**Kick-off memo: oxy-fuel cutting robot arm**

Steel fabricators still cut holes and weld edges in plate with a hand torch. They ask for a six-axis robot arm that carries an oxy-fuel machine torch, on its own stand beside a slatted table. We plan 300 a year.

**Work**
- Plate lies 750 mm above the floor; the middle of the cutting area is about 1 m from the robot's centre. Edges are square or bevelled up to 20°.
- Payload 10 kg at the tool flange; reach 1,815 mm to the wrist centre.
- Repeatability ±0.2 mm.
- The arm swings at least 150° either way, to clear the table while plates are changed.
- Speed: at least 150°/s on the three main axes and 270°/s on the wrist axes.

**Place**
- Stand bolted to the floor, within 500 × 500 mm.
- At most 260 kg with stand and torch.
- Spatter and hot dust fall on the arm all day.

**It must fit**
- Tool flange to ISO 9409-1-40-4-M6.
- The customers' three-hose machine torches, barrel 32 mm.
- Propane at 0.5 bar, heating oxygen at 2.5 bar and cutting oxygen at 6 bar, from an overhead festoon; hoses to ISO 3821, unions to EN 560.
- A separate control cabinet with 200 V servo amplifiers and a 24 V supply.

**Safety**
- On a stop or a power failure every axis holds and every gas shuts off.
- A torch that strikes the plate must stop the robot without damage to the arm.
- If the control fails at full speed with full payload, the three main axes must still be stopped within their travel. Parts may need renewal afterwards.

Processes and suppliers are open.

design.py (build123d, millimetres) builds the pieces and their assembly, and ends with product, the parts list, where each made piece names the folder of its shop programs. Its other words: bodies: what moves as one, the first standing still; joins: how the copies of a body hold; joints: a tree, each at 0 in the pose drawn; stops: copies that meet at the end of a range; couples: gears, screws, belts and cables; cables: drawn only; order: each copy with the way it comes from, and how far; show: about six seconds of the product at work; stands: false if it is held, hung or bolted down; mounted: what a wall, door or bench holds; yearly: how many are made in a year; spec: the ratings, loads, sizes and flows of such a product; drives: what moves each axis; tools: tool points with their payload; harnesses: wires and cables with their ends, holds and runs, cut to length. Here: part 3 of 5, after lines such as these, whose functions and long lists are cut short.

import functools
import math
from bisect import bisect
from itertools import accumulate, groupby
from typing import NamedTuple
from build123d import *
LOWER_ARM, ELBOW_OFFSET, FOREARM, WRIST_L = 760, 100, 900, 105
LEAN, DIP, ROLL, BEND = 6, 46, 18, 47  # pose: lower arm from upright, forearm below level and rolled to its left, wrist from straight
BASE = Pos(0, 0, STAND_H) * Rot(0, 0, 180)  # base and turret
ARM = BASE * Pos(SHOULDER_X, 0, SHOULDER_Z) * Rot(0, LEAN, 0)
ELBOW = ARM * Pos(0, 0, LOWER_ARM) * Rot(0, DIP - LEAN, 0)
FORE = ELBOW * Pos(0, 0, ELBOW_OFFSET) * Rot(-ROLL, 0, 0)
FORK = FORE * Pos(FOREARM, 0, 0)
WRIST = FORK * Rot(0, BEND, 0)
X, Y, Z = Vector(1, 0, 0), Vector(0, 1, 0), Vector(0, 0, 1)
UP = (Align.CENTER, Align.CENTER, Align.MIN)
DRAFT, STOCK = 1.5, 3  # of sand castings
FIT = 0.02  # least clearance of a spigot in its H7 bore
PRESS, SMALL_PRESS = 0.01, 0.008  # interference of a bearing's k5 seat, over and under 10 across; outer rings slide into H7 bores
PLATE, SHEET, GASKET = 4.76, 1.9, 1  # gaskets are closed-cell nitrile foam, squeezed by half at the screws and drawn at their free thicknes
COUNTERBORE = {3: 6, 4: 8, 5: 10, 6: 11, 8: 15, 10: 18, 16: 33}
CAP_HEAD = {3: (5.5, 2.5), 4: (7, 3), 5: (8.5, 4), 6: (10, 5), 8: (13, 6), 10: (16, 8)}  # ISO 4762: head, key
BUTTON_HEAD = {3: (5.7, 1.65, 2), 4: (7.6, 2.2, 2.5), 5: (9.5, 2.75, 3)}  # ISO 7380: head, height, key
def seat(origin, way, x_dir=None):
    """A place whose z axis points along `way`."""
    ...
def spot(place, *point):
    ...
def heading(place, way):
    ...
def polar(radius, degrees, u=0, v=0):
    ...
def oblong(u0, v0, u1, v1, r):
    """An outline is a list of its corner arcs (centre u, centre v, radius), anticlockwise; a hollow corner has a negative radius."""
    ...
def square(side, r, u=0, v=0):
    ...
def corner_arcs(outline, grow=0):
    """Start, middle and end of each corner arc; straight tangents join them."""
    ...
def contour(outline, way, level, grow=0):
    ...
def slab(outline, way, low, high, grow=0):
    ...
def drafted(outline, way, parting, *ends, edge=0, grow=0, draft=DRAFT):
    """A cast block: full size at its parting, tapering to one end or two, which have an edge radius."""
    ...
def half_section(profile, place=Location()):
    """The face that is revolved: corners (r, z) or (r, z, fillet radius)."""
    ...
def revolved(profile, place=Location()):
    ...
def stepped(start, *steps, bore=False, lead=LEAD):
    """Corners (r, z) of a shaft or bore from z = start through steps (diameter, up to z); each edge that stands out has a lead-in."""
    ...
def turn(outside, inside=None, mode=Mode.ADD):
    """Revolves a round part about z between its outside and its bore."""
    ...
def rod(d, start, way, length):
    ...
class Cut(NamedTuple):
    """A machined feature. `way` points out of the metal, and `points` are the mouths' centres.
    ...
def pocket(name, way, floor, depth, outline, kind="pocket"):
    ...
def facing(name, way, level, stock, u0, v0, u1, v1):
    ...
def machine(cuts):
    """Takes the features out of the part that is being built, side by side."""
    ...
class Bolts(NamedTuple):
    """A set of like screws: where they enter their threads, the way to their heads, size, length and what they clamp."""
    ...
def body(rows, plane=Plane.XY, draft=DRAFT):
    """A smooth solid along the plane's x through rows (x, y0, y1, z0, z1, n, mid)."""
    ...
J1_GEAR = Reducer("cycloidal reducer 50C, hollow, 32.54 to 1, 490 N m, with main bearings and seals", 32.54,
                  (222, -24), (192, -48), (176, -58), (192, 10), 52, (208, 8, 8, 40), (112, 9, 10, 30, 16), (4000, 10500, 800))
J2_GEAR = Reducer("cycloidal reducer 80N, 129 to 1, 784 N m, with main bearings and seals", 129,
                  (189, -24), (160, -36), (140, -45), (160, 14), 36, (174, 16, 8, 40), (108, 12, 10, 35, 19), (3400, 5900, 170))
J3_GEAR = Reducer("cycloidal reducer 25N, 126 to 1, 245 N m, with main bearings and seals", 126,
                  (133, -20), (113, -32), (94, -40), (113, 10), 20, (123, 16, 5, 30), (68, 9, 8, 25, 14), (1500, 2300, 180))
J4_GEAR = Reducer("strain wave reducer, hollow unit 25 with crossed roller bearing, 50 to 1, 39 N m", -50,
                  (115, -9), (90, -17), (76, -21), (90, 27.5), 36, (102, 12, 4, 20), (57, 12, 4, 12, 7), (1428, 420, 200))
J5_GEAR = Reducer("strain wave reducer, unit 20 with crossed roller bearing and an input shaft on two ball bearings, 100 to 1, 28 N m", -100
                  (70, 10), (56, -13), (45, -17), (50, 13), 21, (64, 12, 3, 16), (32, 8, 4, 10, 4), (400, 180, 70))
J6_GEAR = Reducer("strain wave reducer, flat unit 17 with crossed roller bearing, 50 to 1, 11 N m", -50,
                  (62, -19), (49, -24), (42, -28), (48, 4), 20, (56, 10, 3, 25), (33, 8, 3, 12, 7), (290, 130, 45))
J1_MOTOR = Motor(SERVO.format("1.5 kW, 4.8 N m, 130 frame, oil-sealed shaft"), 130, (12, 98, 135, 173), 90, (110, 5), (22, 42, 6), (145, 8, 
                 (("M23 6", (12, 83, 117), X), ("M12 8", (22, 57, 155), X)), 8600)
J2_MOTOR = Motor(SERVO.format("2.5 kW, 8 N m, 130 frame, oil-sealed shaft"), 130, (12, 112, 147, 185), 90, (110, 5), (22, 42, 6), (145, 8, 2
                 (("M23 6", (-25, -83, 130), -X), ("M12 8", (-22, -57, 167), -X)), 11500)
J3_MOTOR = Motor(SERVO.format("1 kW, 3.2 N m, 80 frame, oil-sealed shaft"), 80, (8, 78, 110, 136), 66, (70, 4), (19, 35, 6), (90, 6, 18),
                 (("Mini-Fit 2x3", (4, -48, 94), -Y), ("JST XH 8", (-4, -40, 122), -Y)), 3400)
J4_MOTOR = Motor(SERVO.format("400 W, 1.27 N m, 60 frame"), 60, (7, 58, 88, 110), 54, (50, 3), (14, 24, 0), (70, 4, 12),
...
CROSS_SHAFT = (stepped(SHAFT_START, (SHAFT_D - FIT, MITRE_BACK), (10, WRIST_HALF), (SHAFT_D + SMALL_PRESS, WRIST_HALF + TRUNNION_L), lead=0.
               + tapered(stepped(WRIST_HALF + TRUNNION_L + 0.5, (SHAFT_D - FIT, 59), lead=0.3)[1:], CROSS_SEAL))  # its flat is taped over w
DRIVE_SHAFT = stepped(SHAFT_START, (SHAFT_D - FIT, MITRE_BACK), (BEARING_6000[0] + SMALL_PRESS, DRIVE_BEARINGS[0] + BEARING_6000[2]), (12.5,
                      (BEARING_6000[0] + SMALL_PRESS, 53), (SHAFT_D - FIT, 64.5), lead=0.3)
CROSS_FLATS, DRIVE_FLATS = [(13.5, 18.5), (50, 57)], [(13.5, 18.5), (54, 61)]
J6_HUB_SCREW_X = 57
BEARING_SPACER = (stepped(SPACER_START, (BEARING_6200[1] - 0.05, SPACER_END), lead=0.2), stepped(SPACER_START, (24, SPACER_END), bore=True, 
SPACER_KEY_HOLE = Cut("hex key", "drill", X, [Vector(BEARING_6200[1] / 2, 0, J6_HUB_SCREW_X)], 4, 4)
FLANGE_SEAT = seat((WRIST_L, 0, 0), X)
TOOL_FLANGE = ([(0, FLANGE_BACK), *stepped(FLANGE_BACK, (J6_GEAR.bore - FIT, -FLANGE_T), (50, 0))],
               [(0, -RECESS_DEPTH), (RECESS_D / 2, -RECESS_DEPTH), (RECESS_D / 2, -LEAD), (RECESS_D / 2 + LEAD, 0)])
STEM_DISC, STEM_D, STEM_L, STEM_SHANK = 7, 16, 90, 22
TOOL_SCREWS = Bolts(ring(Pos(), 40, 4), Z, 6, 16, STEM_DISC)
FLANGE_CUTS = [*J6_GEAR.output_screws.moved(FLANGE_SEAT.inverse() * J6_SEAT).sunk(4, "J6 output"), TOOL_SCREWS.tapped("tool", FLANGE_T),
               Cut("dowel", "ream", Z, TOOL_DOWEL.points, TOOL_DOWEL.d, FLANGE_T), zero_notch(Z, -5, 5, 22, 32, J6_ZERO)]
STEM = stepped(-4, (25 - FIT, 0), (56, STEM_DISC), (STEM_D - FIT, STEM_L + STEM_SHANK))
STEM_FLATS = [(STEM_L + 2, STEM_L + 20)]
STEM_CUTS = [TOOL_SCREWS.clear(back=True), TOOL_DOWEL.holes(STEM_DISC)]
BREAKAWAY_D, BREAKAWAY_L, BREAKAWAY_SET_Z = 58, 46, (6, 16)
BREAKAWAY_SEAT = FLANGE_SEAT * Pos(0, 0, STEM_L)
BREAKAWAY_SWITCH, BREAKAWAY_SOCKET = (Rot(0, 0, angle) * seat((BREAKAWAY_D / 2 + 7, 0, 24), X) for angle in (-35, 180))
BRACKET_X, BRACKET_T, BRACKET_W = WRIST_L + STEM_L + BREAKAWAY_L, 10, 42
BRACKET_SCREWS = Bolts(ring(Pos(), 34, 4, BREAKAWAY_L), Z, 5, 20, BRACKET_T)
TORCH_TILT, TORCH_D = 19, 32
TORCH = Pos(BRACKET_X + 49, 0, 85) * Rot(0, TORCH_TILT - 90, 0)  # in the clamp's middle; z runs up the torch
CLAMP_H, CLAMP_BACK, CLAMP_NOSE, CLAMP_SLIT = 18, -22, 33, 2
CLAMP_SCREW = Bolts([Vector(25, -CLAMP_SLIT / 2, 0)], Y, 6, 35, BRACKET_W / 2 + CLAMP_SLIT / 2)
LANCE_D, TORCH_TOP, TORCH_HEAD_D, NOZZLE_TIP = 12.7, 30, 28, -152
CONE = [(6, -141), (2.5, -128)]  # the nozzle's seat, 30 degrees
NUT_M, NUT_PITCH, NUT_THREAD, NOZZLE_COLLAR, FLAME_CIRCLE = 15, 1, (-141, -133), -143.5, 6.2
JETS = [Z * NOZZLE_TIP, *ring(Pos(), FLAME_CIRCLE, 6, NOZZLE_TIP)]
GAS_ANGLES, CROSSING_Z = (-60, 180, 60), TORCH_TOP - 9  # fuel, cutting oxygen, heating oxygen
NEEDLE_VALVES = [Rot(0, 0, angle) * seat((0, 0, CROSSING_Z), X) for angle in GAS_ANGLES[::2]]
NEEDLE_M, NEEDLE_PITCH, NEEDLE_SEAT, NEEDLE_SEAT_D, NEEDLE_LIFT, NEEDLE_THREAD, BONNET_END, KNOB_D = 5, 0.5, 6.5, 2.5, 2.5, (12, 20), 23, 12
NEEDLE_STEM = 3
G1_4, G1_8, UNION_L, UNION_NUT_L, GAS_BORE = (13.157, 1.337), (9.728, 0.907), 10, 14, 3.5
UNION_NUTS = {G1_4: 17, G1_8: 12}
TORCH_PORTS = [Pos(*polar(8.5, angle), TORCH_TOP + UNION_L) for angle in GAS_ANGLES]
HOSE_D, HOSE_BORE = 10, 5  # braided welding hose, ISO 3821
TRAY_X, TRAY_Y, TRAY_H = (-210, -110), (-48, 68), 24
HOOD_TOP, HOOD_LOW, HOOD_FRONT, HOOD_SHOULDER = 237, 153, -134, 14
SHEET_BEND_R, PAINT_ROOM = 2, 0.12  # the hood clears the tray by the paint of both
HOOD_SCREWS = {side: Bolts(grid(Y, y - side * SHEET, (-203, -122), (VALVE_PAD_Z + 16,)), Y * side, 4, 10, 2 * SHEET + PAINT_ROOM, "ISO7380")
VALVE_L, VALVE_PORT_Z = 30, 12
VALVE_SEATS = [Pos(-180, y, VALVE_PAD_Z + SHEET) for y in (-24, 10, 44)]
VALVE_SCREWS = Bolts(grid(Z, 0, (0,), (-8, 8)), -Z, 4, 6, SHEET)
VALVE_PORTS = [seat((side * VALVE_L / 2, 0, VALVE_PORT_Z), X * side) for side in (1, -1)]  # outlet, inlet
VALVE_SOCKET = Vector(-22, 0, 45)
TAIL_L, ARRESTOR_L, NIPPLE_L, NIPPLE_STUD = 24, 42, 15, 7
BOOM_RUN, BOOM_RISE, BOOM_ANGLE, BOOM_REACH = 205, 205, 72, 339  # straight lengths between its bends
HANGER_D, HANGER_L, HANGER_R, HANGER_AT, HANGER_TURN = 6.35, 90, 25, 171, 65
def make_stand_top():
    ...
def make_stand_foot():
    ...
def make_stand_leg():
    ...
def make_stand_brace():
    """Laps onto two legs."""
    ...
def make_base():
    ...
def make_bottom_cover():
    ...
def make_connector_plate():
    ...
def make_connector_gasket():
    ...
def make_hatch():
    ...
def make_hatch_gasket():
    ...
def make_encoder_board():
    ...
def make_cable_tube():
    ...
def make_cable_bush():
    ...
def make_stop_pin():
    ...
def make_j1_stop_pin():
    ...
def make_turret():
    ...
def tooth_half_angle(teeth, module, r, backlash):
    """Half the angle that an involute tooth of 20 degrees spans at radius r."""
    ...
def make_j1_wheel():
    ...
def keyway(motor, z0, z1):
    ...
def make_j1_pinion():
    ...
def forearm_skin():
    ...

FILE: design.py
@functools.cache
def forearm_rooms(reach=4):
    """The tube and motor bay with their openings, and the gap between the fork's arms."""
    with BuildPart() as bay:
        add(body(FOREARM_ROOM_ROWS, ALONG_FORK, draft=0))
        add(rod(TUBE_BORE, X * (ROOT_X + ROOT_WEB[1]), X, TUBE_ROWS[1][0] - ROOT_X))
        add(drafted([(NECK_PORT_X, 0, 8)], Y, 40, NECK_CLIP.position.Y - 2, draft=3), mode=Mode.SUBTRACT)
        add([slab(window, Y, 10, FORK_LEFT + reach) for window in LEFT_WINDOWS])
        add([slab(window, Y, FORK_RIGHT - reach, -10) for window in RIGHT_WINDOWS])
        add([rod(NECK_PORT_CORE, NECK_PORT.position - Y * reach, Y, 25), rod(ROOT_WEB[0], X * (ROOT_X - reach), X, 25)])
    with BuildPart() as gap:
        add(drafted(oblong(FORK_THROAT, -70, 66, 66, 8), Y, 0, -FORK_GAP, FORK_GAP, edge=4))
        add(rod(2 * J5_BOSS_R, Y * J5_BOSS_Y, Y, 20), mode=Mode.SUBTRACT)
        add(rod(50, Y * (FORK_RIGHT - reach), Y, FORK_LEFT - FORK_RIGHT + 2 * reach))
    return bay.part, gap.part


def make_forearm():
    with BuildPart() as forearm:
        add(forearm_skin())
        add(forearm_rooms(), mode=Mode.SUBTRACT)
        machine(ROOT_FACE + FOREARM_CUTS)
    return forearm.part


def belt_cover_face(side, above=0):
    return FORK_FACES[side] + side * (GASKET + above)


def belt_cover_cuts(side):
    return [facing("joint face", Y * -side, belt_cover_face(side), BELT_COVER_STOCK, -260, -56, 43, 46), *BELT_COVER_SCREWS[side].sunk(10)]


def belt_cover_loft(side, sections):
    outlines = [[[a + (b - a) * share for a, b in zip(*corners)] for corners in zip(*BELT_COVERS[side])] for share, _ in sections]
    return Solid.make_loft([contour(outline, Y, belt_cover_face(side, height)) for outline, (_, height) in zip(outlines, sections)])


def belt_cover_room(side):
    with BuildPart() as room:
        add(belt_cover_loft(side, BELT_COVER_ROOM))
        add([drafted([(*p, 6.8)], Y, belt_cover_face(side, 16), belt_cover_face(side, -BELT_COVER_STOCK - 1), draft=2) for p in BELT_COVER_HOLES[side]], mode=Mode.SUBTRACT)
    return room.part


def belt_cover(side):
    with BuildPart() as cover:
        add(belt_cover_loft(side, BELT_COVER_SKIN))
        add(belt_cover_room(side), mode=Mode.SUBTRACT)
        machine(belt_cover_cuts(side))
    return cover.part


def make_left_belt_cover():
    return belt_cover(1)


def make_right_belt_cover():
    return belt_cover(-1)


def belt_gasket(side):
    outline, faces = BELT_COVERS[side][0], sorted((FORK_FACES[side], belt_cover_face(side)))
    with BuildPart() as gasket:
        add(slab(outline, Y, *faces))
        add(slab(outline, Y, *faces, -4), mode=Mode.SUBTRACT)
        add([slab([(*p, 6.5)], Y, *faces) for p in BELT_COVER_HOLES[side]])
        machine([BELT_COVER_SCREWS[side].clear()])
    return gasket.part


def make_left_belt_gasket():
    return belt_gasket(1)


def make_right_belt_gasket():
    return belt_gasket(-1)


def make_bearing_cover():
    with BuildPart() as cover:
        turn(*BEARING_COVER)
        machine([BEARING_COVER_SCREWS.clear()])
    return cover.part


# ================================================================ Wrist
@functools.cache
def wrist_skin():
    with BuildPart() as skin:
        add(drafted([(0, 0, WRIST_HUB_R + 0.5)], Y, 0, -WRIST_HALF - STOCK, WRIST_HALF + STOCK))
        add(body(WRIST_ROWS, ALONG_FORK))
        add(drafted(oblong(-4, -WRIST_RIB_Z, WRIST_FRONT - 14, WRIST_RIB_Z, 9), Y, 0, -WRIST_RIB_W / 2, WRIST_RIB_W / 2, edge=3))
    return skin.part


def make_wrist_body():
    with BuildPart() as wrist:
        add(wrist_skin())
        machine(WRIST_CUTS)
    return wrist.part


def make_wrist_cap():
    with BuildPart() as cap:
        turn(*WRIST_CAP)
    return cap.part


def make_trunnion():
    with BuildPart() as trunnion:
        turn(*TRUNNION)
        machine([TRUNNION_SCREWS.clear()])
    return trunnion.part


def flats(d, spans):
    return [pocket("set screw flat", X, d / 2 - FLAT, FLAT, oblong(-d, z0, d, z1, 0.45 * (z1 - z0))) for z0, z1 in spans]


def make_cross_shaft():
    with BuildPart() as shaft:
        turn(CROSS_SHAFT)
        machine(flats(SHAFT_D, CROSS_FLATS))
    return shaft.part


def make_drive_shaft():
    with BuildPart() as shaft:
        turn(DRIVE_SHAFT)
        machine(flats(SHAFT_D, DRIVE_FLATS))
    return shaft.part


def make_bearing_spacer():
    """Backs the wave washer against the J6 reducer's case."""
    with BuildPart() as spacer:
        turn(*BEARING_SPACER)
        machine([SPACER_KEY_HOLE])
    return spacer.part

def make_tool_flange():
    with BuildPart() as flange:
        turn(*TOOL_FLANGE)
        machine(FLANGE_CUTS)
    return flange.part


# ================================================================ Torch, valve box and hose boom
def make_tool_stem():
    with BuildPart() as stem:
        turn(STEM)
        machine(STEM_CUTS + flats(STEM_D, STEM_FLATS))
    return stem.part


def bracket_profile():
    """The bracket from the side: foot, slanting arm and clamp."""
    jaw = [spot(TORCH, x, 0, z) for x, z in ((CLAMP_BACK, -CLAMP_H / 2), (CLAMP_NOSE, -CLAMP_H / 2), (CLAMP_NOSE, CLAMP_H / 2), (CLAMP_BACK, CLAMP_H / 2))]
    with BuildSketch(Plane.XZ) as side:
        Polygon((BRACKET_X, -20), (BRACKET_X + BRACKET_T, -20), (BRACKET_X + BRACKET_T, 22), *[(p.X, p.Z) for p in jaw], (BRACKET_X, 29), align=None)
        for hollow in ((BRACKET_X + BRACKET_T, 22), (jaw[3].X, jaw[3].Z)):
            fillet(side.vertices().sort_by_distance(hollow)[0], 10)
    return side.sketch.face()


BRACKET_CLAMP_CUTS = [CLAMP_SCREW.clear("clamp screw").moved(TORCH), CLAMP_SCREW.tapped("clamp screw", BRACKET_W / 2 - CLAMP_SLIT / 2).moved(TORCH)]
BRACKET_FOOT_CUT = BRACKET_SCREWS.moved(BREAKAWAY_SEAT).clear("foot screws", back=True)
BRACKET_BORE = bore("torch", TORCH, TORCH_D, CLAMP_H / 2, -CLAMP_H / 2 - 0.5)


def make_torch_bracket():
    with BuildPart() as bracket:
        extrude(bracket_profile(), BRACKET_W / 2, both=True)
        machine([BRACKET_BORE, BRACKET_FOOT_CUT, *BRACKET_CLAMP_CUTS])
        with Locations(TORCH * Pos(CLAMP_NOSE, 0, 0)):
            Box(2 * CLAMP_NOSE, CLAMP_SLIT, 2 * CLAMP_H, mode=Mode.SUBTRACT)
    return bracket.part


def round_tube(d, wall, z0, z1):
    with BuildPart() as tube:
        with BuildSketch(Plane.XY.offset(z0)):
            Circle(d / 2)
            Circle(d / 2 - wall, mode=Mode.SUBTRACT)
        extrude(amount=z1 - z0)
    return tube.part


def channel(y0, y1, web, tips):
    """A bent U along the valve tray: its outside from y0 to y1, its web's outer face at z = web, its legs ending at z = tips."""
    far = web + 2 * (tips - web)
    outside = oblong(y0, min(web, far), y1, max(web, far), SHEET_BEND_R + SHEET)
    tube = slab(outside, X, *TRAY_X) - slab(outside, X, *TRAY_X, -SHEET)
    return tube.split(Plane.XY.offset(tips), Keep.TOP if web > tips else Keep.BOTTOM)


def make_valve_tray():
    with BuildPart() as tray:
        add(channel(*TRAY_Y, VALVE_PAD_Z, VALVE_PAD_Z + TRAY_H))
        machine([TRAY_SCREWS.clear(), VALVE_SCREWS.moved(*VALVE_SEATS).clear(), *[screws.clear() for screws in HOOD_SCREWS.values()]])
    return tray.part


def make_valve_hood():
    with BuildPart() as hood:
        add(channel(TRAY_Y[0] - SHEET - PAINT_ROOM, TRAY_Y[1] + SHEET + PAINT_ROOM, HOOD_TOP, HOOD_LOW))
        with BuildSketch(Plane.XZ):  # the cheeks run forward toward the tray
            Polygon((HOOD_FRONT, HOOD_TOP), (HOOD_FRONT, HOOD_TOP - HOOD_SHOULDER), (TRAY_X[1], HOOD_LOW), (TRAY_X[1], HOOD_TOP), align=None)
        extrude(amount=100, both=True, mode=Mode.SUBTRACT)
        machine([screws.clear() for screws in HOOD_SCREWS.values()])
    return hood.part


def bent_path(moves):
    """The centre line of a rod that starts along x and bends toward z: straight lengths, and bends (turn about the rod, degrees, radius)."""
    edges, point, way, toward = [], Vector(), X, Z
    for move in moves:
        if isinstance(move, tuple):
            twist, angle, radius = move
            toward = toward.rotate(Axis((0, 0, 0), way), twist)
            spokes = [toward.rotate(Axis((0, 0, 0), way.cross(toward)), angle * f) for f in (0, 0.5, 1)]
            edges.append(Edge.make_three_point_arc(*[point + (toward - spoke) * radius for spoke in spokes]))
            toward = spokes[-1]
        else:
            edges.append(Edge.make_line(point, point + way * move))
        point, way = edges[-1] @ 1, edges[-1] % 1
    return edges


BOOM_MOVES = [BOOM_RUN, (0, BOOM_ANGLE, BOOM_BEND_R), BOOM_RISE, (180, BOOM_ANGLE, BOOM_BEND_R), BOOM_REACH]
HANGER_MOVES = [24, (0, BOOM_ANGLE - DIP, 10), HANGER_L, (90 - HANGER_TURN, 70, 10), 4, (180, 160, HANGER_R), 3, (0, 135, HANGER_R)]  # it hangs plumb
HANGER_SEAT = Pos(bent_path(BOOM_MOVES)[2] @ (HANGER_AT / BOOM_RISE)) * Rot(0, 90 - BOOM_ANGLE, 0) * Rot(180, 0, 0) * Pos(-BOOM_D / 2 - 1, 0, 0)
HANGER_HOLE = Cut("hanger", "drill", -X, [Vector()], HANGER_D + 0.15, BOOM_D + 2).moved(HANGER_SEAT)


def bent_rod(d, moves, holes=()):
    with BuildPart() as bent:
        with BuildSketch(Plane.YZ):
            Circle(d / 2)
        sweep(path=Wire(bent_path(moves)))
        machine(holes)
    return bent.part


def make_hose_boom():
    return bent_rod(BOOM_D, BOOM_MOVES, [HANGER_HOLE, BOOM_SCREW_SEATS])


def make_hose_hanger():
    return bent_rod(HANGER_D, HANGER_MOVES)


# ================================================================ Bought units
def o_ring_groove(d, z, cord):
    return revolved([(d / 2 - 0.8 * cord, z - 0.65 * cord), (d, z - 0.65 * cord), (d, z + 0.65 * cord), (d / 2 - 0.8 * cord, z + 0.65 * cord)])


def make_o_ring(d, z, cord):
    """In its groove in a pilot of diameter d, where it is squeezed by a fifth."""
    with BuildPart() as seal:
        with BuildSketch(Plane.XZ):
            with Locations((d / 2 - 0.4 * cord, z)):
                Circle(cord / 2)
        revolve(axis=Axis.Z)
    return seal.part


def make_face_o_ring(gear):
    """Closes the grease room round the carrier's bore; at J1 it also holds the cable tube's flange down."""
    with BuildPart() as seal:
        with Locations((0, 0, gear.output[1] + 0.8)):
            Torus(gear.bore / 2 + 2.5, 1)
    return seal.part


def make_port_o_ring():
    with BuildPart() as seal:
        with Locations((0, 0, -0.8)):
            Torus(PORT_SEAL / 2 - 1, 1)
    return seal.part


def make_cycloid_case(gear):
    """The ring of pins stands in from the middle of the bore, between the main bearings."""
    race = gear.output[0] + 0.6
    with BuildPart() as case:
        turn(stepped(gear.neck[1], (gear.neck[0], gear.flange[1]), (gear.flange[0], 0), (gear.pilot[0] - FIT, gear.pilot[1])),
             stepped(gear.neck[1], (race, -20), (race - 8, -2), (race, gear.pilot[1]), bore=True))
        add(o_ring_groove(gear.pilot[0], 5, 2), mode=Mode.SUBTRACT)
        machine([gear.case_screws.clear()])
    return case.part


def make_cycloid_carrier(gear, sun, cuts=()):
    """Output carrier with its two cycloid discs, and the spur gears on its three crankshafts."""
    (d, face), top = gear.output, gear.pilot[1]
    planet = (0.84 * d - sun) / 2
    with BuildPart() as carrier:
        turn(stepped(face, (d - FIT, -20.3), (d - 8, -11.5), (d - 20, -10.5), (d - 8, -1.7), (d - FIT, top)), stepped(face, (gear.bore, top), bore=True))
        with Locations((0, 0, top)), PolarLocations((sun + planet) / 2 + 0.3, 3):
            Cylinder(planet / 4, 4, align=UP)
            with Locations((0, 0, 4)):
                Cylinder(planet / 2, 8, align=UP)
        add(round_tube(gear.bore + 7.6, 2.6, face, face + 1.6), mode=Mode.SUBTRACT)  # O-ring groove
        machine([gear.output_screws.tapped(), *cuts])
    return carrier.part


J1_CARRIER_CUTS = [Cut("grease port", "drill", -Z, [J1_PORT.position - J1_SEAT.position], GREASE_WAY, J1_GEAR.pilot[1] - J1_GEAR.output[1]),
                   bore("input bearing", Pos(), BEARING_6812[1], BEARING_6812[2], 0), bore("inner ring relief", Pos(), 70, 0, -2, kind="recess")]
CENTRE_GEAR_D, CENTRE_FLANGE_Z = 64, GEAR_Z - TURRET_LOW
CENTRE_GEAR_SCREWS = WHEEL_SCREWS.moved(J1_SEAT.inverse() * WHEEL_SEAT)


def make_centre_gear():
    (journal, _, width), shoulder = BEARING_6812, GEAR_ROOM_TOP - TURRET_LOW
    with BuildPart() as gear:
        turn(stepped(0, (journal, width), (CENTRE_GEAR_D, CENTRE_FLANGE_Z - 12), (94, CENTRE_FLANGE_Z), (WHEEL_BORE - FIT, shoulder), (journal + PRESS, shoulder + width)),
             stepped(0, (50, shoulder + width), bore=True))
        machine([CENTRE_GEAR_SCREWS.tapped(through=12)])
    return gear.part


# Input gears of J2 and J3, in their motors' frames: sleeve diameter, sun diameter, far end, and the screw into the shaft
J2_INPUT = (35, 35, -48, Bolts([-Z * J2_MOTOR.shaft[1]], -Z, 8, 20, 6))
J3_INPUT = (30, 19, -67, Bolts([-Z * J3_MOTOR.shaft[1]], -Z, 6, 45, 32))
J1_SHAFT_SCREW = PINION_SCREW.moved(Pos(0, 0, GEAR_Z - TURRET_TOP))


def make_input_gear(motor, sleeve, sun, end, screw):
    (d, length, _), top = motor.shaft, -motor.pilot[1] - 2
    with BuildPart() as gear:
        turn(stepped(-length - 6, (sleeve, top)))
        turn(stepped(end, (sun, -length)))
        add([rod(d, Z * top, -Z, length + top), keyway(motor, -length, top)], mode=Mode.SUBTRACT)
        machine([screw.clear()])
    return gear.part


J5_BEARINGS = (-15, 7)  # the input shaft's two bearings lie against lips in the unit's output and case


def make_wave_case(gear, screws, lip=0):
    low, high = sorted((0, gear.flange[1]))
    with BuildPart() as case:
        turn(stepped(gear.neck[1], (gear.neck[0], low), (gear.flange[0] - FIT, high), (gear.pilot[0] - FIT, gear.pilot[1])),
             stepped(gear.neck[1], (gear.output[0] + 0.6, -2), (gear.bore, gear.pilot[1]), bore=True))
        if lip:
            add(round_tube(gear.bore + 2, 2, lip, gear.pilot[1]))
        machine([screws.clear()])
    return case.part


def make_wave_output(gear, lip=0):
    with BuildPart() as output:
        turn(stepped(gear.output[1], (gear.output[0] - FIT, -2.3)), stepped(gear.output[1], (gear.bore, -2.3), bore=True))
        if lip:
            add(round_tube(gear.bore + 2, 2, gear.output[1], lip))
        machine([gear.output_screws.tapped()])
    return output.part


J4_INPUT_SCREWS = J4_PULLEY_SCREWS.moved(Pos(0, 0, J4_INPUT_END))


def make_j4_wave_generator():
    with BuildPart() as shaft:
        turn(stepped(-20, (J4_GEAR.bore - 0.6, J4_GEAR.pilot[1] + 0.4), (42, J4_INPUT_END)), stepped(-20, (J4_INPUT_BORE, J4_INPUT_END), bore=True))
        machine([J4_INPUT_SCREWS.tapped(through=6)])
    return shaft.part


def make_j5_wave_generator():
    with BuildPart() as shaft:
        journal, (first, second) = BEARING_6801[0], J5_BEARINGS
        turn(stepped(first, (journal, first + BEARING_6801[2]), (14, -9), (J5_GEAR.bore - 0.6, 6), (14, second), (journal, 14), (SHAFT_D, 26)))
        machine(flats(SHAFT_D, [(17, 29)]))
    return shaft.part


J6_HUB_THREAD = (3, (SHAFT_D / 2, 0, J6_HUB_SCREW_X), (8, 0, J6_HUB_SCREW_X))


def make_j6_wave_generator():
    """Drawn along the drive shaft, from the wrist's centre."""
    with BuildPart() as hub:
        turn(stepped(53, (16, 62), (J6_GEAR.bore - 0.6, 84)))
        add([rod(SHAFT_D, Z * 53, Z, 12), rod(3, Z * J6_HUB_SCREW_X, X, 9)], mode=Mode.SUBTRACT)
    return hub.part


def motor_section(motor, inset=0):
    """A square whose corners give way to the flange screws."""
    with BuildSketch() as section:
        Rectangle(motor.side - 2 * inset, motor.side - 2 * inset)
        across = motor.bolts[0] - COUNTERBORE[motor.bolts[1]] - 1 - 2 * inset
        Rectangle(across, across, rotation=45, mode=Mode.INTERSECT)
        fillet(section.vertices(), motor.side / 20)
    return section.sketch.face()


def motor_sockets(motor, on_encoder):
    for plug, mouth, way in motor.sockets:
        mouth = Vector(mouth)
        d, length = {"M23 6": (26, 46), "M12 8": (15, 30)}.get(plug, (0, 12))
        foot = mouth - way * (length - d / 2 - 1)
        if (foot.Z > motor.ends[2]) != on_encoder:
            continue
        if d:  # an angled round receptacle
            add([rod(d, mouth, -way, length), rod(d - 2, foot, Y * -math.copysign(1, foot.Y), d)])
        else:
            with Locations(seat(mouth, -way, Z if abs(way.X) else X)):
                Box({"JST XH 8": 23, "JST GH 8": 11.5}.get(plug, 9 if abs(way.X) else 18), 9, length, align=UP)


def make_motor_stator(motor):
    flange, end = motor.ends[:2]
    with BuildPart() as stator:
        with BuildSketch():
            RectangleRounded(motor.side, motor.side, 0.13 * motor.side)
        extrude(amount=flange)
        extrude(motor_section(motor, 1.5), end, dir=Z)
        extrude(motor_section(motor), 2 * flange, dir=Z)
        turn(stepped(-motor.pilot[1], (motor.pilot[0] - FIT, 1)))
        if motor.shaft[2]:
            seal = MOTOR_SEALS[motor.side]
            add([o_ring_groove(motor.pilot[0], -2, 1.5), rod(seal.outside, -Z * motor.pilot[1], Z, seal.width)], mode=Mode.SUBTRACT)
        add([rod(0.5 * motor.side + 1, Z * flange, Z, end - flange - 4), rod(motor.shaft[0] + 3.2, -Z * 9, Z, end + 9)], mode=Mode.SUBTRACT)
        machine([motor.screws.clear()])
    return stator.part


def make_motor_brake(motor):
    start, end = motor.ends[1:3]
    with BuildPart() as brake:
        extrude(motor_section(motor).moved(Pos(0, 0, start)), end - start, dir=Z)
        chamfer(brake.faces().sort_by(Axis.Z)[-1].edges(), motor.side / 40)
        motor_sockets(motor, False)
        add([rod(0.6 * motor.side + 2, Z * start, Z, 6), rod(motor.shaft[0] + 3.2, Z * start, Z, end - start)], mode=Mode.SUBTRACT)
    return brake.part


def make_motor_encoder(motor):
    start, end = motor.ends[2:]
    with BuildPart() as encoder:
        turn([(motor.cap / 2, start), (motor.cap / 2, end, motor.cap / 12), (0, end)], [(0.3 * motor.cap, start), (0.3 * motor.cap, start + 10), (0, start + 10)])
        motor_sockets(motor, True)
    return encoder.part


def make_motor_rotor(motor, screw=None):
    """Shaft, magnet core, brake disc and code disc."""
    (d, length, key), (flange, stator, brake, _) = motor.shaft, motor.ends
    with BuildPart() as rotor:
        turn(stepped(-length, (d, -motor.pilot[1] - bool(key)), (d + 3, flange + 2), (0.5 * motor.side, stator - 6), (d + 3, stator + 1),
                     (0.6 * motor.side, stator + 5), (d + 3, brake + 4), (0.5 * motor.cap, brake + 6)))
        if key:
            with BuildSketch(Plane.YZ):
                with Locations((0, -length / 2 - 4)):
                    SlotOverall(length - 12, key, rotation=90)
            extrude(amount=d / 2 + KEY_RISE)
            machine([screw.tapped()])
        else:
            machine(flats(d, [(-length - 3, -5)]))
    return rotor.part


def make_pulley(pulley):
    """Without a hub: a set screw goes in through the teeth. J4's driven one is screwed to the wave generator, and centred in its bore."""
    tip = pulley.r - BELT_LAND
    with BuildPart() as wheel:
        with BuildSketch():
            Circle(tip)
            with PolarLocations(tip - 0.3, pulley.teeth):
                Circle(1, mode=Mode.SUBTRACT)
        extrude(amount=pulley.width)
        if pulley.flanged:
            with Locations((0, 0, 0), (0, 0, pulley.width - 1.2)):
                Cylinder(tip + 2, 1.2, align=UP)
        if pulley is J4_DRIVEN:
            turn(stepped(-J4_PULLEY_SPIGOT, (J4_INPUT_BORE - FIT, 1), lead=0.3))
            machine([J4_PULLEY_SCREWS.clear()])
        else:
            add(rod(3, Z * pulley.width / 2, X, tip + 1), mode=Mode.SUBTRACT)
        Hole(pulley.bore / 2)
    return wheel.part


def make_belt(first, second, centres):
    """The teeth are drawn on the free runs only."""
    line = [(0, 0, first.r), (centres, 0, second.r)]
    wraps = corner_arcs(line, -BELT_LAND)
    with BuildPart() as belt:
        with BuildSketch(Plane.XY.offset(2)):
            add(Face(contour(line, Z, 0, BELT_BACK), [contour(line, Z, 0, -BELT_LAND)]))
            for start, end in ((Vector(wraps[k][2]), Vector(wraps[k - 1][0])) for k in (0, 1)):
                run = end - start
                with Locations(*[start + run.normalized() * BELT_PITCH * k for k in range(3, int(run.length / BELT_PITCH) - 2)]):
                    Rectangle(1.8, BELT_TOOTH + 0.2, rotation=math.degrees(math.atan2(run.Y, run.X)), align=(Align.CENTER, Align.MIN))
        extrude(amount=first.belt)
    return belt.part


def make_mitre_gear():
    """z runs from the apex of the pitch cone to the hub's back."""
    pitch, slant = MITRE_MODULE * MITRE_TEETH / 2, math.sqrt(0.5)
    toe, virtual = 1 - MITRE_FACE * slant / pitch, MITRE_TEETH / slant
    heights = [h * MITRE_MODULE for h in (-1.4, -0.7, 0, 0.5, 1)]
    widths = [(pitch / slant + h) * math.radians(tooth_half_angle(virtual, MITRE_MODULE, pitch / slant + h, BACKLASH)) for h in heights]
    heel = [Vector(pitch + h * slant, side * w, pitch - h * slant) for side in (-1, 1) for h, w in list(zip(heights, widths))[::-side]]
    tooth = Solid.make_loft([Wire.make_polygon([p * f for p in heel]) for f in (1, toe)], ruled=True)
    root_r, root_z = pitch - 1.25 * slant * MITRE_MODULE, pitch + 1.25 * slant * MITRE_MODULE
    with BuildPart() as gear:
        turn([(root_r * (toe - 0.02), root_z * (toe - 0.02)), (root_r * 1.02, root_z * 1.02), (8, 12.5), (8, MITRE_BACK)])
        with PolarLocations(0, MITRE_TEETH):
            add(tooth)
        add([rod(SHAFT_D, Vector(), Z, MITRE_BACK), rod(3, Z * MITRE_SCREW_Z, X, 9)], mode=Mode.SUBTRACT)
    return gear.part


def make_bearing_ring(size, outer):
    bore_d, outside, width = size
    race = bore_d + 0.32 * (outside - bore_d)
    with BuildPart() as bearing:
        turn(stepped(0, (outside if outer else race, width), lead=0.2), stepped(0, (race + 0.1 if outer else bore_d, width), bore=True, lead=0.2))
        if size == BEARING_6812:  # its ball row carries the preload from ring to ring
            with Locations((0, 0, width / 2)):
                Torus(race / 2 + 1, 2 + 0.05 * outer, mode=Mode.SUBTRACT if outer else Mode.ADD)
    return bearing.part


def make_lip_seal(size):
    """Its back is at z = 0, and its lip looks toward the grease. The corners are shares of its height and width."""
    corners = [(1, 0), (1, 1), (0.75, 1), (0.75, 0.25), (0.3, 0.25), (0.25, 0.9), (0, 0.8), (0, 0.7), (0.12, 0)]
    height = (size.outside - size.shaft) / 2 + 0.1
    with BuildPart() as seal:
        revolve(half_section([(size.shaft / 2 + r * height, z * size.width) for r, z in corners]), Axis.Z)
    return seal.part


def make_motor_seal(motor):
    size = MOTOR_SEALS[motor.side]
    return seat(Z * (size.width - motor.pilot[1]), -Z) * make_lip_seal(size)


def hexagon(across, z0, z1, mode=Mode.ADD):
    corners = [(*polar(across / math.sqrt(3), 60 * k), z0) for k in range(6)]
    extrude(Face(Wire.make_polygon(corners)), z1 - z0, dir=Z, mode=mode)


@functools.cache
def make_screw(standard, m, length):
    with BuildPart() as screw:
        turn([(0.42 * m, -length), (m / 2, -length + 0.08 * m), (m / 2, 0)])
        if standard == "ISO4762":
            d, key = CAP_HEAD[m]
            turn([(d / 2, 0), (d / 2, 0.9 * m), (d / 2 - 0.1 * m, m)])
            hexagon(key, 0.45 * m, m, Mode.SUBTRACT)
        elif standard == "ISO7380":
            d, height, key = BUTTON_HEAD[m]
            turn([(d / 2, 0), (d / 2, 0.15 * height), (0.43 * d, 0.55 * height), (0.25 * d, height)])
            hexagon(key, 0.3 * height, height, Mode.SUBTRACT)
        elif standard == "ISO4017":
            hexagon(1.5 * m, 0, 0.625 * m)
        else:
            hexagon(m / 2, -0.4 * length, 0, Mode.SUBTRACT)
    return screw.part


def make_washer(bore_d, outside, thickness):
    return round_tube(outside, (outside - bore_d) / 2, 0, thickness)


def make_wave_washer(bore_d, outside, thickness, height):
    """Three waves, as they sit: pressed to half their free height or less."""
    rise, turns = (height - thickness) / 2, range(0, 360, 10)
    rims = [Edge.make_spline([(*polar(d / 2, a), rise + rise * math.cos(math.radians(3 * a))) for a in turns], periodic=True) for d in (bore_d, outside)]
    with BuildPart() as washer:
        extrude(Face.make_surface_from_curves(*rims), thickness, dir=Z)
    return washer.part


def make_lock_washer():
    with BuildPart() as washer:
        add(make_washer(4.3, 8, LOCK_WASHER_T))
        with PolarLocations(4, 8):
            Box(2, 0.8, 3 * LOCK_WASHER_T, mode=Mode.SUBTRACT)
    return washer.part


def make_lock_nut():
    with BuildPart() as nut:
        hexagon(7, 0, 3.2)
        turn([(3.3, 3.2), (3.3, 4.5), (2.8, 5)])
        Hole(2)
    return nut.part


def make_board_spacer():
    with BuildPart() as spacer:
        hexagon(5.5, 0, BOARD_SPACER)
        Hole(BOARD_SCREWS.m / 2)
    return spacer.part


def make_dowel(dowels):
    with BuildPart() as pin:
        turn(stepped(0, (dowels.d, dowels.length)))
    return pin.part


def make_buffer():
    with BuildPart() as buffer:
        with BuildSketch():
            RectangleRounded(BUFFER_L, BUFFER_W, 3)
        extrude(amount=BUFFER_H)
        fillet(buffer.faces().sort_by(Axis.Z)[-1].edges(), 2)
        machine(BUFFER_SCREWS.sunk(BUFFER_H - BUFFER_FLOOR))
    return buffer.part


def make_stop_sleeve():
    """As it sits, stretched over its pin."""
    with BuildPart() as sleeve:
        turn(stepped(0, (STOP_SLEEVE_D, STOP_SLEEVE_H), lead=1), stepped(0, (STOP_D, STOP_SLEEVE_H), bore=True))
    return sleeve.part


def clip_centre(bundle):
    return Vector(-bundle / 2 - 8, 0, bundle / 2 + CLIP_WALL)


def make_clip(bundle):
    centre = clip_centre(bundle)
    with BuildPart() as clip:
        with BuildSketch(Plane.XZ):
            with Locations((centre.X, 0)):
                Rectangle(6 - centre.X, CLIP_TAB, align=Align.MIN)
            with Locations((centre.X, centre.Z)):
                Circle(bundle / 2 + CLIP_WALL)
                Circle(bundle / 2, mode=Mode.SUBTRACT)
        extrude(amount=CLIP_W / 2, both=True)
        machine([CLIP_SCREW.clear()])
    return clip.part


def make_clip_post():
    with BuildPart() as post:
        hexagon(10, 0, POST_H)
        add(rod(5, Vector(), -Z, POST_STUD))
        add(rod(5, Z * POST_H, -Z, 12), mode=Mode.SUBTRACT)
    return post.part


GLANDS = {25: (29, 22, ARM_BUNDLE), 32: (36, 24, BASE_BUNDLE)}  # thread: across flats, height, bundle
GLAND_THREAD = 6


def make_gland(m):
    across, height, bundle = GLANDS[m]
    with BuildPart() as gland:
        turn([(m / 2, -GLAND_THREAD), (m / 2, height - 4), (bundle / 2 + 2, height)])
        hexagon(across, 0, 4)
        hexagon(across, 8, height - 5)
        Hole(bundle / 2)
        add(rod(m - 4, -Z * GLAND_THREAD, Z, 12), mode=Mode.SUBTRACT)
    return gland.part


def make_port_plug():
    with BuildPart() as plug:
        turn([(NECK_PORT_M / 2, -GLAND_THREAD), (NECK_PORT_M / 2, 0), (18, 0), (18, 3, 1.5), (0, 3)], [(0, -GLAND_THREAD)])
        hexagon(8, -2, 3, Mode.SUBTRACT)
    return plug.part


def make_grommet():
    with BuildPart() as grommet:
        turn(stepped(-2, (16, 0), (GROMMET_HOLE, SHEET), (16, SHEET + 2)), stepped(-2, (GROMMET_BORE, SHEET + 2), bore=True))
    return grommet.part


def make_grease_nipple():
    with BuildPart() as nipple:
        turn([(GREASE_M / 2, -5.5), (GREASE_M / 2, 3), (2.2, 5), (2.2, 6.5), (3.25, 8), (2, 11)], [(0.8, -5.5), (0.8, 9), (0, 9), (0, 11)])
        hexagon(9, 0, 3)
    return nipple.part


def make_eye_bolt():
    with BuildPart() as eye:
        turn([(5, -17), (5, 0), (12.5, 0), (12.5, 3), (7, 9)])
        with Locations((0, 0, 23)):
            Torus(17.5, 5, rotation=(90, 0, 0))
    return eye.part


def make_socket(k):
    """Bulkhead housing with the pegs of its latch. The power socket has four modules, the other one insert."""
    half = SOCKET_PITCHES[k] / 2
    with BuildPart() as socket:
        add(slab(oblong(-21.5, -half - 5, 21.5, half + 5, 4), Z, 0, 4))
        add(slab(oblong(-21.5, 5 - half, 21.5, half - 5, 4), Z, 4, 28))
        add(slab(SOCKET_CUTOUTS[k], Z, 14, 28), mode=Mode.SUBTRACT)
        add(slab(oblong(-16, 12.5 - half, 16, half - 12.5, 2), Z, -SOCKET_DEPTH, 24))
        add([rod(6, Vector(0, side * (half - 5.5), 20), Y * side, 6) for side in (-1, 1)])
        for centres, pattern, d in SOCKET_CONTACTS[k]:
            with Locations(*[(0, y, 24) for y in centres]), GridLocations(*pattern):
                Hole(d / 2, 6)
        machine([SOCKET_SCREWS[k].clear()])
    return socket.part


def make_valve():
    with BuildPart() as valve:
        Box(VALVE_L, 24, 22, align=UP)
        Cylinder(6, 68, align=UP)
        add(slab(oblong(-16, -13, 16, 13, 5), Z, 25, 62))
        add(slab(square(9, 1, 0, VALVE_SOCKET.Z), X, VALVE_SOCKET.X, -16))
        add([rod(G1_8[0], port.position, -heading(port, Z), NIPPLE_STUD + 1) for port in VALVE_PORTS], mode=Mode.SUBTRACT)
        add(rod(3, VALVE_PORTS[1].position, X, VALVE_L), mode=Mode.SUBTRACT)
        machine([VALVE_SCREWS.tapped()])
    return valve.part


def union_nut(fuel, size=G1_4):
    """A union's joint face is at z = 0."""
    hexagon(UNION_NUTS[size], 1 - UNION_L, UNION_NUT_L - UNION_L)
    add(rod(size[0], Vector(), -Z, UNION_L), mode=Mode.SUBTRACT)
    if fuel:
        add(round_tube(UNION_NUTS[size] + 5, 2, -3, -2), mode=Mode.SUBTRACT)


def make_arrestor(fuel=False):
    with BuildPart() as arrestor:
        turn(stepped(UNION_NUT_L - UNION_L, (19.5, ARRESTOR_L - UNION_L), (G1_4[0], ARRESTOR_L)))
        union_nut(fuel)
        Hole(GAS_BORE / 2)
    return arrestor.part


def make_hose_tail(fuel=False, size=G1_4):
    """With its union nut, and the ferrule that is crimped on the hose."""
    with BuildPart() as tail:
        turn(stepped(0, (8, 6), (HOSE_D + 3, TAIL_L)))
        union_nut(fuel, size)
        add(round_tube(HOSE_D, (HOSE_D - HOSE_BORE) / 2, 8, TAIL_L), mode=Mode.SUBTRACT)
        Hole(GAS_BORE / 2)
    return tail.part


def make_valve_nipple():
    with BuildPart() as nipple:
        turn(stepped(-NIPPLE_STUD, (G1_8[0], 1), (G1_4[0], NIPPLE_L)))
        hexagon(14, 0, NIPPLE_L - UNION_L)
        Hole(GAS_BORE / 2)
    return nipple.part


def make_cutting_torch():
    foot = CONE[0][1]
    with BuildPart() as torch:
        turn([*stepped(foot, (NUT_M, -121))[:-1], (LANCE_D / 2, -119), (LANCE_D / 2, -22), (8, -22), ((TORCH_D - FIT) / 2, -12), ((TORCH_D - FIT) / 2, 11),
              (TORCH_HEAD_D / 2, 14), (TORCH_HEAD_D / 2, TORCH_TOP, 1), (0, TORCH_TOP)], [(0, foot)])
        add([rod(G1_8[0], port.position, -Z, UNION_L) for port in TORCH_PORTS])
        for valve in NEEDLE_VALVES:  # bonnet with its packing nut
            add(valve * rod(8, Z * NEEDLE_THREAD[0], Z, BONNET_END - NEEDLE_THREAD[0]))
            with BuildSketch(Plane(valve).offset(BONNET_END)):
                RegularPolygon(5, 6, major_radius=False)
            extrude(amount=-6)
            add([valve * rod(d, Z * NEEDLE_SEAT, Z, end - NEEDLE_SEAT) for d, end in ((NEEDLE_M, NEEDLE_THREAD[1]), (NEEDLE_STEM, BONNET_END))], mode=Mode.SUBTRACT)
        for port, (d, r, end) in zip(TORCH_PORTS, ((1.5, 5.1, -138), (3, 0, -129), (2, 4, -133))):  # each gas's own way: bore, distance from the axis, end
            outward = Vector(port.position.X, port.position.Y)
            add([rod(GAS_BORE, port.position, -Z, 22), rod(NEEDLE_SEAT_D, outward + Z * CROSSING_Z, -outward, outward.length - r + 1),
                 rod(d, outward.normalized() * r + Z * end, Z, CROSSING_Z + 2 - end)], mode=Mode.SUBTRACT)
        turn(CONE, mode=Mode.SUBTRACT)
    return torch.part


def make_valve_spindle():
    """Drawn fully open, where its shoulder stops under the packing nut. The middle of its cone shuts on the seat, and the packing's drag keeps it set."""
    middle, knob = NEEDLE_SEAT + NEEDLE_LIFT, BONNET_END + NEEDLE_LIFT + 1
    with BuildPart() as spindle:
        turn([(NEEDLE_SEAT_D / 2 - 0.5, middle - 1), (NEEDLE_SEAT_D / 2 + 0.5, middle + 1), (NEEDLE_SEAT_D / 2 + 0.5, NEEDLE_THREAD[0] + NEEDLE_LIFT),
              *stepped(NEEDLE_THREAD[0] + NEEDLE_LIFT, (NEEDLE_M, NEEDLE_THREAD[1]), (NEEDLE_STEM, knob), (KNOB_D, knob + 5), lead=0.2)])
        with Locations((0, 0, knob)), PolarLocations(KNOB_D / 2 + 0.5, 10):
            Cylinder(1.2, 5, align=UP, mode=Mode.SUBTRACT)
    return spindle.part


def make_nozzle():
    """Heating oxygen enters its six flame ways from the upper groove, and propane from the lower."""
    with BuildPart() as nozzle:
        turn([(4.5, NOZZLE_TIP), (5, -150), (5, NOZZLE_COLLAR), (6.6, NOZZLE_COLLAR), (6.6, NOZZLE_COLLAR + 2), (CONE[0][0], NOZZLE_COLLAR + 2), *CONE])
        add([round_tube(14, 7 - floor, z, z + 2) for floor, z in ((2.4, -133), (3.2, -138))], mode=Mode.SUBTRACT)
        add([rod(1.5, JETS[0], Z, 25), *[rod(1.2, jet, Z, 19.5) for jet in JETS[1:]]], mode=Mode.SUBTRACT)
    return nozzle.part


def make_nozzle_nut():
    with BuildPart() as nut:
        hexagon(17, NOZZLE_COLLAR - 2, NUT_THREAD[1])
        add([rod(NUT_M, Z * NOZZLE_COLLAR, Z, 12), rod(10.3, Z * NOZZLE_COLLAR, -Z, 2)], mode=Mode.SUBTRACT)
    return nut.part


def make_breakaway():
    with BuildPart() as mount:
        turn([(17, 0), (20, 3), (20, 10), (BREAKAWAY_D / 2, 12, 2), (BREAKAWAY_D / 2, 36, 2), (21, 39), (21, BREAKAWAY_L)])
        add([place * rod(d, Vector(), -Z, 10) for place, d in ((BREAKAWAY_SWITCH, 20), (BREAKAWAY_SOCKET, 8))])
        add(BREAKAWAY_SWITCH * rod(14, Vector(), -Z, 3), mode=Mode.SUBTRACT)
        add([rod(STEM_D, Vector(), Z, STEM_SHANK), *[rod(6, Z * z, X, BREAKAWAY_D / 2) for z in BREAKAWAY_SET_Z]], mode=Mode.SUBTRACT)
        machine([BRACKET_SCREWS.tapped()])
    return mount.part


# ================================================================ Where the copies stand
ON_J1_MOTOR, ON_J2_MOTOR = BASE * J1_MOTOR_SEAT, BASE * J2_MOTOR_SEAT
ON_J3_MOTOR, ON_J4_MOTOR = ELBOW * J3_MOTOR_SEAT, ELBOW * J4_MOTOR_SEAT

ON_J5_MOTOR, ON_J6_MOTOR = FORK * J5_MOTOR_SEAT, FORK * J6_MOTOR_SEAT
WRIST_MOTOR_CASES = (ON_J5_MOTOR, ON_J6_MOTOR * Rot(0, 0, 90))  # J6's sockets look up, behind the left window
ON_STUB, ON_ADAPTER, ON_ROOT = ELBOW * STUB_SEAT, FORE * ADAPTER_SEAT, FORK * ROOT_SEAT
ON_CROSS_SHAFT, ON_DRIVE_SHAFT, ON_FLANGE, ON_TORCH = WRIST * CROSS_AXIS, WRIST * DRIVE_AXIS, WRIST * FLANGE_SEAT, WRIST * TORCH
FLIP = Rot(180, 0, 0)
ON_MOTOR_SHAFT = Pos(0, 0, -PULLEY_GAP) * FLIP
WRIST_PULLEYS = [ON_J5_MOTOR * ON_MOTOR_SHAFT, ON_J6_MOTOR * ON_MOTOR_SHAFT]
DRIVEN_PULLEYS = [FORK * seat(Y * (FORK_LEFT + PULLEY_GAP), Y), ON_CROSS_SHAFT * Pos(0, 0, PULLEY_GAP - FORK_RIGHT)]
STOP_SLEEVES, BUFFERS = [BASE * J1_STOP, BASE * J2_STOP, BASE * J1_STOP * Pos(0, 0, STOP_SLEEVE_H)], [ARM * ARM_BUFFER, ELBOW * NOSE_BUFFER]
ON_J4_OUTPUT = FORE * Pos(0, 0, -ELBOW_OFFSET) * J4_SEAT
SPINDLES = [ON_TORCH * valve for valve in NEEDLE_VALVES]
ARM_CLIP_PLACES = [BASE * POST_SEAT * Pos(0, 0, POST_H), *[ARM * place for place in ARM_CLIPS], ELBOW * ELBOW_CLIP]
HOSE_CLIP_PLACES = [ELBOW * place for place in (TOP_CLIP, *SUPPLY_CLIPS)]
VALVE_NIPPLES = [ELBOW * valve * port for port in VALVE_PORTS for valve in VALVE_SEATS]
ARRESTORS = [place * Pos(0, 0, NIPPLE_L) for place in VALVE_NIPPLES[:3]]
TAILS = [*[place * Pos(0, 0, ARRESTOR_L) for place in ARRESTORS], *[place * Pos(0, 0, NIPPLE_L) for place in VALVE_NIPPLES[3:]],
         *[ON_TORCH * port for port in TORCH_PORTS]]  # valve outlets, valve inlets, torch
ON_HANGER = ELBOW * BOOM_SEAT * HANGER_SEAT
HANGER_EYE = spot(ON_HANGER, bent_path(HANGER_MOVES)[-1].arc_center)


def for_fuel(places):
    return places[::3]


def for_oxygen(places):
    return [place for k, place in enumerate(places) if k % 3]


def set_screw_seat(place, z, shaft, length):
    """A set screw that comes in along the place's x axis and bears on the shaft's flat."""
    return place * seat((shaft / 2 - FLAT + length, 0, z), X)


# Each set of screws: its body, and its screws in the product's frame
SCREWS = {
    "Foot bolt": ("base", FOOT_BOLTS.moved(BASE)),
    "Bottom cover screw": ("base", BOTTOM_SCREWS.moved(BASE)),
    "Board screw": ("base", BOARD_SCREWS.moved(BASE * BOARD_SEAT)),
    "Connector plate screw": ("base", PLATE_SCREWS.moved(BASE)),
    "Power socket screw": ("base", SOCKET_SCREWS[0].moved(BASE * SOCKET_SEATS[0])),
    "Socket screw": ("base", SOCKET_SCREWS[1].moved(BASE * SOCKET_SEATS[1])),
    "Earth screw": ("base", EARTH_SCREW.moved(*PLATE_EARTHS).moved(BASE)),
    "Base earth screw": ("base", EARTH_SCREW.moved(BASE * BASE_EARTH)),
    "Deck plug": ("base", DECK_PLUGS.moved(BASE)),
    "Hatch screw": ("base", HATCH_SCREWS.moved(BASE)),
    "Board spacer screw": ("base", SPACER_SCREWS.moved(BASE)),
    "Base clip screw": ("base", CLIP_SCREW.moved(BASE * BASE_CLIP)),
    "J1 drain plug": ("base", PLUG.moved(BASE * J1_DRAIN)),
    "J1 carrier screw": ("base", J1_GEAR.output_screws.moved(BASE * J1_SEAT)),
    "J1 case screw": ("turret", J1_GEAR.case_screws.moved(BASE * J1_SEAT)),
    "J1 wheel screw": ("J1 input", WHEEL_SCREWS.moved(BASE * WHEEL_SEAT)),
    "J1 shaft screw": ("J1 rotor", J1_SHAFT_SCREW.moved(ON_J1_MOTOR)),
    "J1 motor screw": ("turret", J1_MOTOR.screws.moved(ON_J1_MOTOR)),
    "J1 vent plug": ("turret", PLUG.moved(BASE * TURRET_VENTS[0])),
    "J2 vent plug": ("turret", PLUG.moved(BASE * TURRET_VENTS[1])),
    "J2 case screw": ("turret", J2_GEAR.case_screws.moved(BASE * J2_SEAT)),
    "J2 shaft screw": ("J2 rotor", J2_INPUT[3].moved(ON_J2_MOTOR)),
    "J2 motor screw": ("turret", J2_MOTOR.screws.moved(ON_J2_MOTOR)),
    "Post clip screw": ("turret", CLIP_SCREW.moved(ARM_CLIP_PLACES[0])),
    "J2 carrier screw": ("lower arm", J2_GEAR.output_screws.moved(ARM * J2_OUT)),
    "J3 carrier screw": ("lower arm", J3_GEAR.output_screws.moved(ARM * J3_OUT)),
    "Arm clip screw": ("lower arm", CLIP_SCREW.moved(*ARM_CLIP_PLACES[1:3])),
    "Arm earth screw": ("lower arm", EARTH_SCREW.moved(ARM * ARM_EARTH)),
    "Arm buffer screw": ("lower arm", BUFFER_SCREWS.moved(BUFFERS[0])),
    "J2 drain plug": ("lower arm", PLUG.moved(ARM * ARM_DRAINS[0])),
    "J3 drain plug": ("lower arm", PLUG.moved(ARM * ARM_DRAINS[1])),
    "Window cover screw": ("lower arm", WINDOW_SCREWS.moved(*WINDOW_SEATS).moved(ARM)),
    "J3 case screw": ("elbow", J3_GEAR.case_screws.moved(ELBOW * J3_SEAT)),
    "J3 shaft screw": ("J3 rotor", J3_INPUT[3].moved(ON_J3_MOTOR)),
    "J3 motor screw": ("elbow", J3_MOTOR.screws.moved(ON_J3_MOTOR)),
    "J3 buffer screw": ("elbow", BUFFER_SCREWS.moved(BUFFERS[1])),
    "Motor cover screw": ("elbow", COVER_SCREWS.moved(ELBOW)),
    "Rear cover screw": ("elbow", REAR_SCREWS.moved(ELBOW)),
    "Stub screw": ("elbow", STUB_SCREWS.moved(ON_STUB)),
    "Elbow clip screw": ("elbow", CLIP_SCREW.moved(ELBOW * WRIST_CLIP)),
    "Nose screw": ("elbow", NOSE_SCREWS.moved(ELBOW)),
    "J4 case screw": ("elbow", J4_SHORT_SCREWS.moved(ELBOW * J4_SEAT)),
    "J4 pulley screw": ("J4 input", J4_INPUT_SCREWS.moved(ELBOW * J4_SEAT)),
    "J4 motor screw": ("elbow", J4_MOTOR.screws.moved(ON_J4_MOTOR)),
    "J4 plate screw": ("elbow", J4_PLATE_SCREWS.moved(ON_J4_MOTOR)),
    "Valve screw": ("elbow", VALVE_SCREWS.moved(*VALVE_SEATS).moved(ELBOW)),
    "Tray screw": ("elbow", TRAY_SCREWS.moved(ELBOW)),
    "Left hood screw": ("elbow", HOOD_SCREWS[1].moved(ELBOW)),
    "Right hood screw": ("elbow", HOOD_SCREWS[-1].moved(ELBOW)),
    "Top clip screw": ("elbow", CLIP_SCREW.moved(ELBOW * TOP_CLIP)),
    "Supply clip screw": ("elbow", CLIP_SCREW.moved(*HOSE_CLIP_PLACES[1:3])),
    "J4 output screw": ("forearm", J4_GEAR.output_screws.moved(ON_J4_OUTPUT)),
    "Root screw": ("forearm", ROOT_SCREWS.moved(ON_ROOT)),
    "Neck clip screw": ("forearm", CLIP_SCREW.moved(FORK * NECK_CLIP)),
    "J5 case screw": ("forearm", J5_CASE_SCREWS.moved(FORK * J5_SEAT)),
    "J5 motor screw": ("forearm", WRIST_MOTOR.screws.moved(ON_J5_MOTOR)),
    "J6 motor screw": ("forearm", WRIST_MOTOR.screws.moved(ON_J6_MOTOR)),
    "J5 plate screw": ("forearm", WRIST_PLATE_SCREWS.moved(ON_J5_MOTOR * WRIST_PLATE_SEAT)),
    "J6 plate screw": ("forearm", WRIST_PLATE_SCREWS.moved(ON_J6_MOTOR * WRIST_PLATE_SEAT)),
    "Bearing cover screw": ("forearm", BEARING_COVER_SCREWS.moved(FORK * BEARING_COVER_SEAT)),
    "Left cover screw": ("forearm", BELT_COVER_SCREWS[1].moved(FORK)),
    "Right cover screw": ("forearm", BELT_COVER_SCREWS[-1].moved(FORK)),
    "J5 output screw": ("wrist", J5_GEAR.output_screws.moved(WRIST * J5_SEAT)),
    "Trunnion screw": ("wrist", TRUNNION_SCREWS.moved(WRIST * TRUNNION_SEAT)),
    "Wrist drain plug": ("wrist", PLUG.moved(WRIST * WRIST_DRAIN)),
    "J6 case screw": ("wrist", J6_GEAR.case_screws.moved(WRIST * J6_SEAT)),
    "J6 output screw": ("tool", J6_GEAR.output_screws.moved(WRIST * J6_SEAT)),
    "Tool screw": ("tool", TOOL_SCREWS.moved(ON_FLANGE)),
    "Bracket screw": ("tool", BRACKET_SCREWS.moved(WRIST * BREAKAWAY_SEAT)),
    "Torch clamp screw": ("tool", CLAMP_SCREW.moved(ON_TORCH)),
}


def screws(name):
    bolts = SCREWS[name][1]
    return [Plane(p, z_dir=bolts.way).location * make_screw(bolts.standard, bolts.m, bolts.length) for p in bolts.lifted(bolts.grip)]


def each(places, piece):
    return [place * piece for place in places]


if __name__ == "__main__":
    corners = [Rot(0, 0, 90 * k) for k in range(4)]
    wrist_motors = (ON_J5_MOTOR, ON_J6_MOTOR)
    cross_bearings = [WRIST * TRUNNION_SEAT * Pos(0, 0, z) for z in (0, TRUNNION_L - BEARING_688[2])]
    drive_bearings = [ON_DRIVE_SHAFT * Pos(0, 0, z) for z in DRIVE_BEARINGS]
    input_bearings = [FORK * J5_SEAT * Pos(0, 0, z) for z in J5_BEARINGS]
    assembly = Compound(children=[
        BASE * make_stand_top(),  # Stand top-1
        Pos(0, 0, 0) * make_stand_foot(),  # Stand foot-1
        *each([c * Pos(LEG_PITCH / 2, LEG_PITCH / 2, STAND_FOOT_T) for c in corners], make_stand_leg()),  # Stand leg
        *each([c * BRACE_SEAT for c in corners], make_stand_brace()),  # Stand brace
        *each(FOOT_DOWELS.moved(BASE).places(), make_dowel(FOOT_DOWELS)),  # Foot dowel
        BASE * make_base(),  # Base-1
        *each([BASE * Pos(p) for p in FOOT_BOLTS.lifted(FOOT_T)], make_washer(17, 30, WASHER_T)),  # Foot washer
        BASE * make_bottom_cover(),  # Bottom cover-1
        BASE * make_connector_plate(),  # Connector plate-1
        BASE * make_connector_gasket(),  # Connector gasket-1
        BASE * SOCKET_SEATS[0] * make_socket(0),  # Power socket-1
        BASE * SOCKET_SEATS[1] * make_socket(1),  # Socket-1
        *each([*[BASE * place for place in EARTH_SEATS], ARM * ARM_EARTH], make_lock_washer()),  # Earth lock washer
        BASE * BOARD_SEAT * make_encoder_board(),  # Encoder board-1
        *each([BASE * seat(p, Y) for p in SPACER_SCREWS.points], make_board_spacer()),  # Board spacer
        BASE * make_hatch(),  # Hatch-1
        BASE * make_hatch_gasket(),  # Hatch gasket-1
        BASE * BASE_CLIP * make_clip(BASE_BUNDLE),  # Base clip-1
        BASE * BUSH_SEAT * make_cable_bush(),  # Cable bush-1
        BASE * Pos(0, 0, J1_FLOOR) * make_cable_tube(),  # Cable tube-1
        *each(BUFFERS, make_buffer()),  # Stop buffer
        BASE * J1_STOP * make_j1_stop_pin(),  # J1 stop pin-1
        BASE * J2_STOP * make_stop_pin(),  # Stop pin-1
        *each(STOP_SLEEVES, make_stop_sleeve()),  # Stop sleeve
        BASE * J1_PORT * make_port_o_ring(),  # Port O-ring-1

        BASE * J1_SEAT * make_cycloid_carrier(J1_GEAR, CENTRE_GEAR_D, J1_CARRIER_CUTS),  # J1 reducer carrier-1
        BASE * J1_SEAT * make_face_o_ring(J1_GEAR),  # J1 reducer face O-ring-1
        BASE * J1_SEAT * make_cycloid_case(J1_GEAR),  # J1 reducer case-1
        BASE * J1_SEAT * make_o_ring(J1_GEAR.pilot[0], 5, 2),  # J1 reducer O-ring-1
        BASE * J1_SEAT * make_centre_gear(),  # J1 centre gear-1
        BASE * WHEEL_SEAT * make_j1_wheel(),  # J1 wheel-1
        BASE * PINION_SEAT * make_j1_pinion(),  # J1 pinion-1
        BASE * PINION_SEAT * FLIP * make_washer(8.4, *PINION_WASHER),  # Pinion washer-1
        BASE * Pos(0, 0, GEAR_ROOM_TOP) * make_bearing_ring(BEARING_6812, True),  # Centre bearing outer ring-1
        BASE * Pos(0, 0, GEAR_ROOM_TOP) * make_bearing_ring(BEARING_6812, False),  # Centre bearing inner ring-1
        BASE * Pos(0, 0, CENTRE_WASHER_Z) * make_wave_washer(*CENTRE_WASHER),  # Centre wave washer-1
        BASE * J1_SEAT * make_bearing_ring(BEARING_6812, True),  # J1 input bearing outer ring-1
        BASE * J1_SEAT * make_bearing_ring(BEARING_6812, False),  # J1 input bearing inner ring-1
        BASE * Pos(0, 0, SEAL_TOP) * FLIP * make_lip_seal(J1_SEAL),  # Lip seal-1
        BASE * make_turret(),  # Turret-1
        ON_J1_MOTOR * make_motor_stator(J1_MOTOR),  # J1 motor stator-1
        ON_J1_MOTOR * make_motor_brake(J1_MOTOR),  # J1 motor brake-1
        ON_J1_MOTOR * make_motor_encoder(J1_MOTOR),  # J1 motor encoder-1
        ON_J1_MOTOR * Rot(0, 0, J1_MOTOR_ANGLE) * make_motor_rotor(J1_MOTOR, J1_SHAFT_SCREW),  # J1 motor rotor-1
        ON_J1_MOTOR * make_o_ring(J1_MOTOR.pilot[0], -2, 1.5),  # J1 motor O-ring-1
        ON_J1_MOTOR * make_motor_seal(J1_MOTOR),  # J1 motor seal-1
        *each((BASE * EYE_SEAT, ARM * ARM_EYE_SEAT), make_eye_bolt()),  # Eye bolt
        BASE * TURRET_GLAND * make_gland(32),  # Turret gland-1
        *each([*[BASE * place for place in TURRET_NIPPLES], ELBOW * J3_NIPPLE, WRIST * WRIST_NIPPLE], make_grease_nipple()),  # Grease nipple
        *each((BASE * POST_SEAT, ELBOW * ELBOW_POST), make_clip_post()),  # Clip post
        *each(ARM_CLIP_PLACES, make_clip(ARM_BUNDLE)),  # Harness clip

        BASE * J2_SEAT * make_cycloid_case(J2_GEAR),  # J2 reducer case-1
        BASE * J2_SEAT * make_o_ring(J2_GEAR.pilot[0], 5, 2),  # J2 reducer O-ring-1
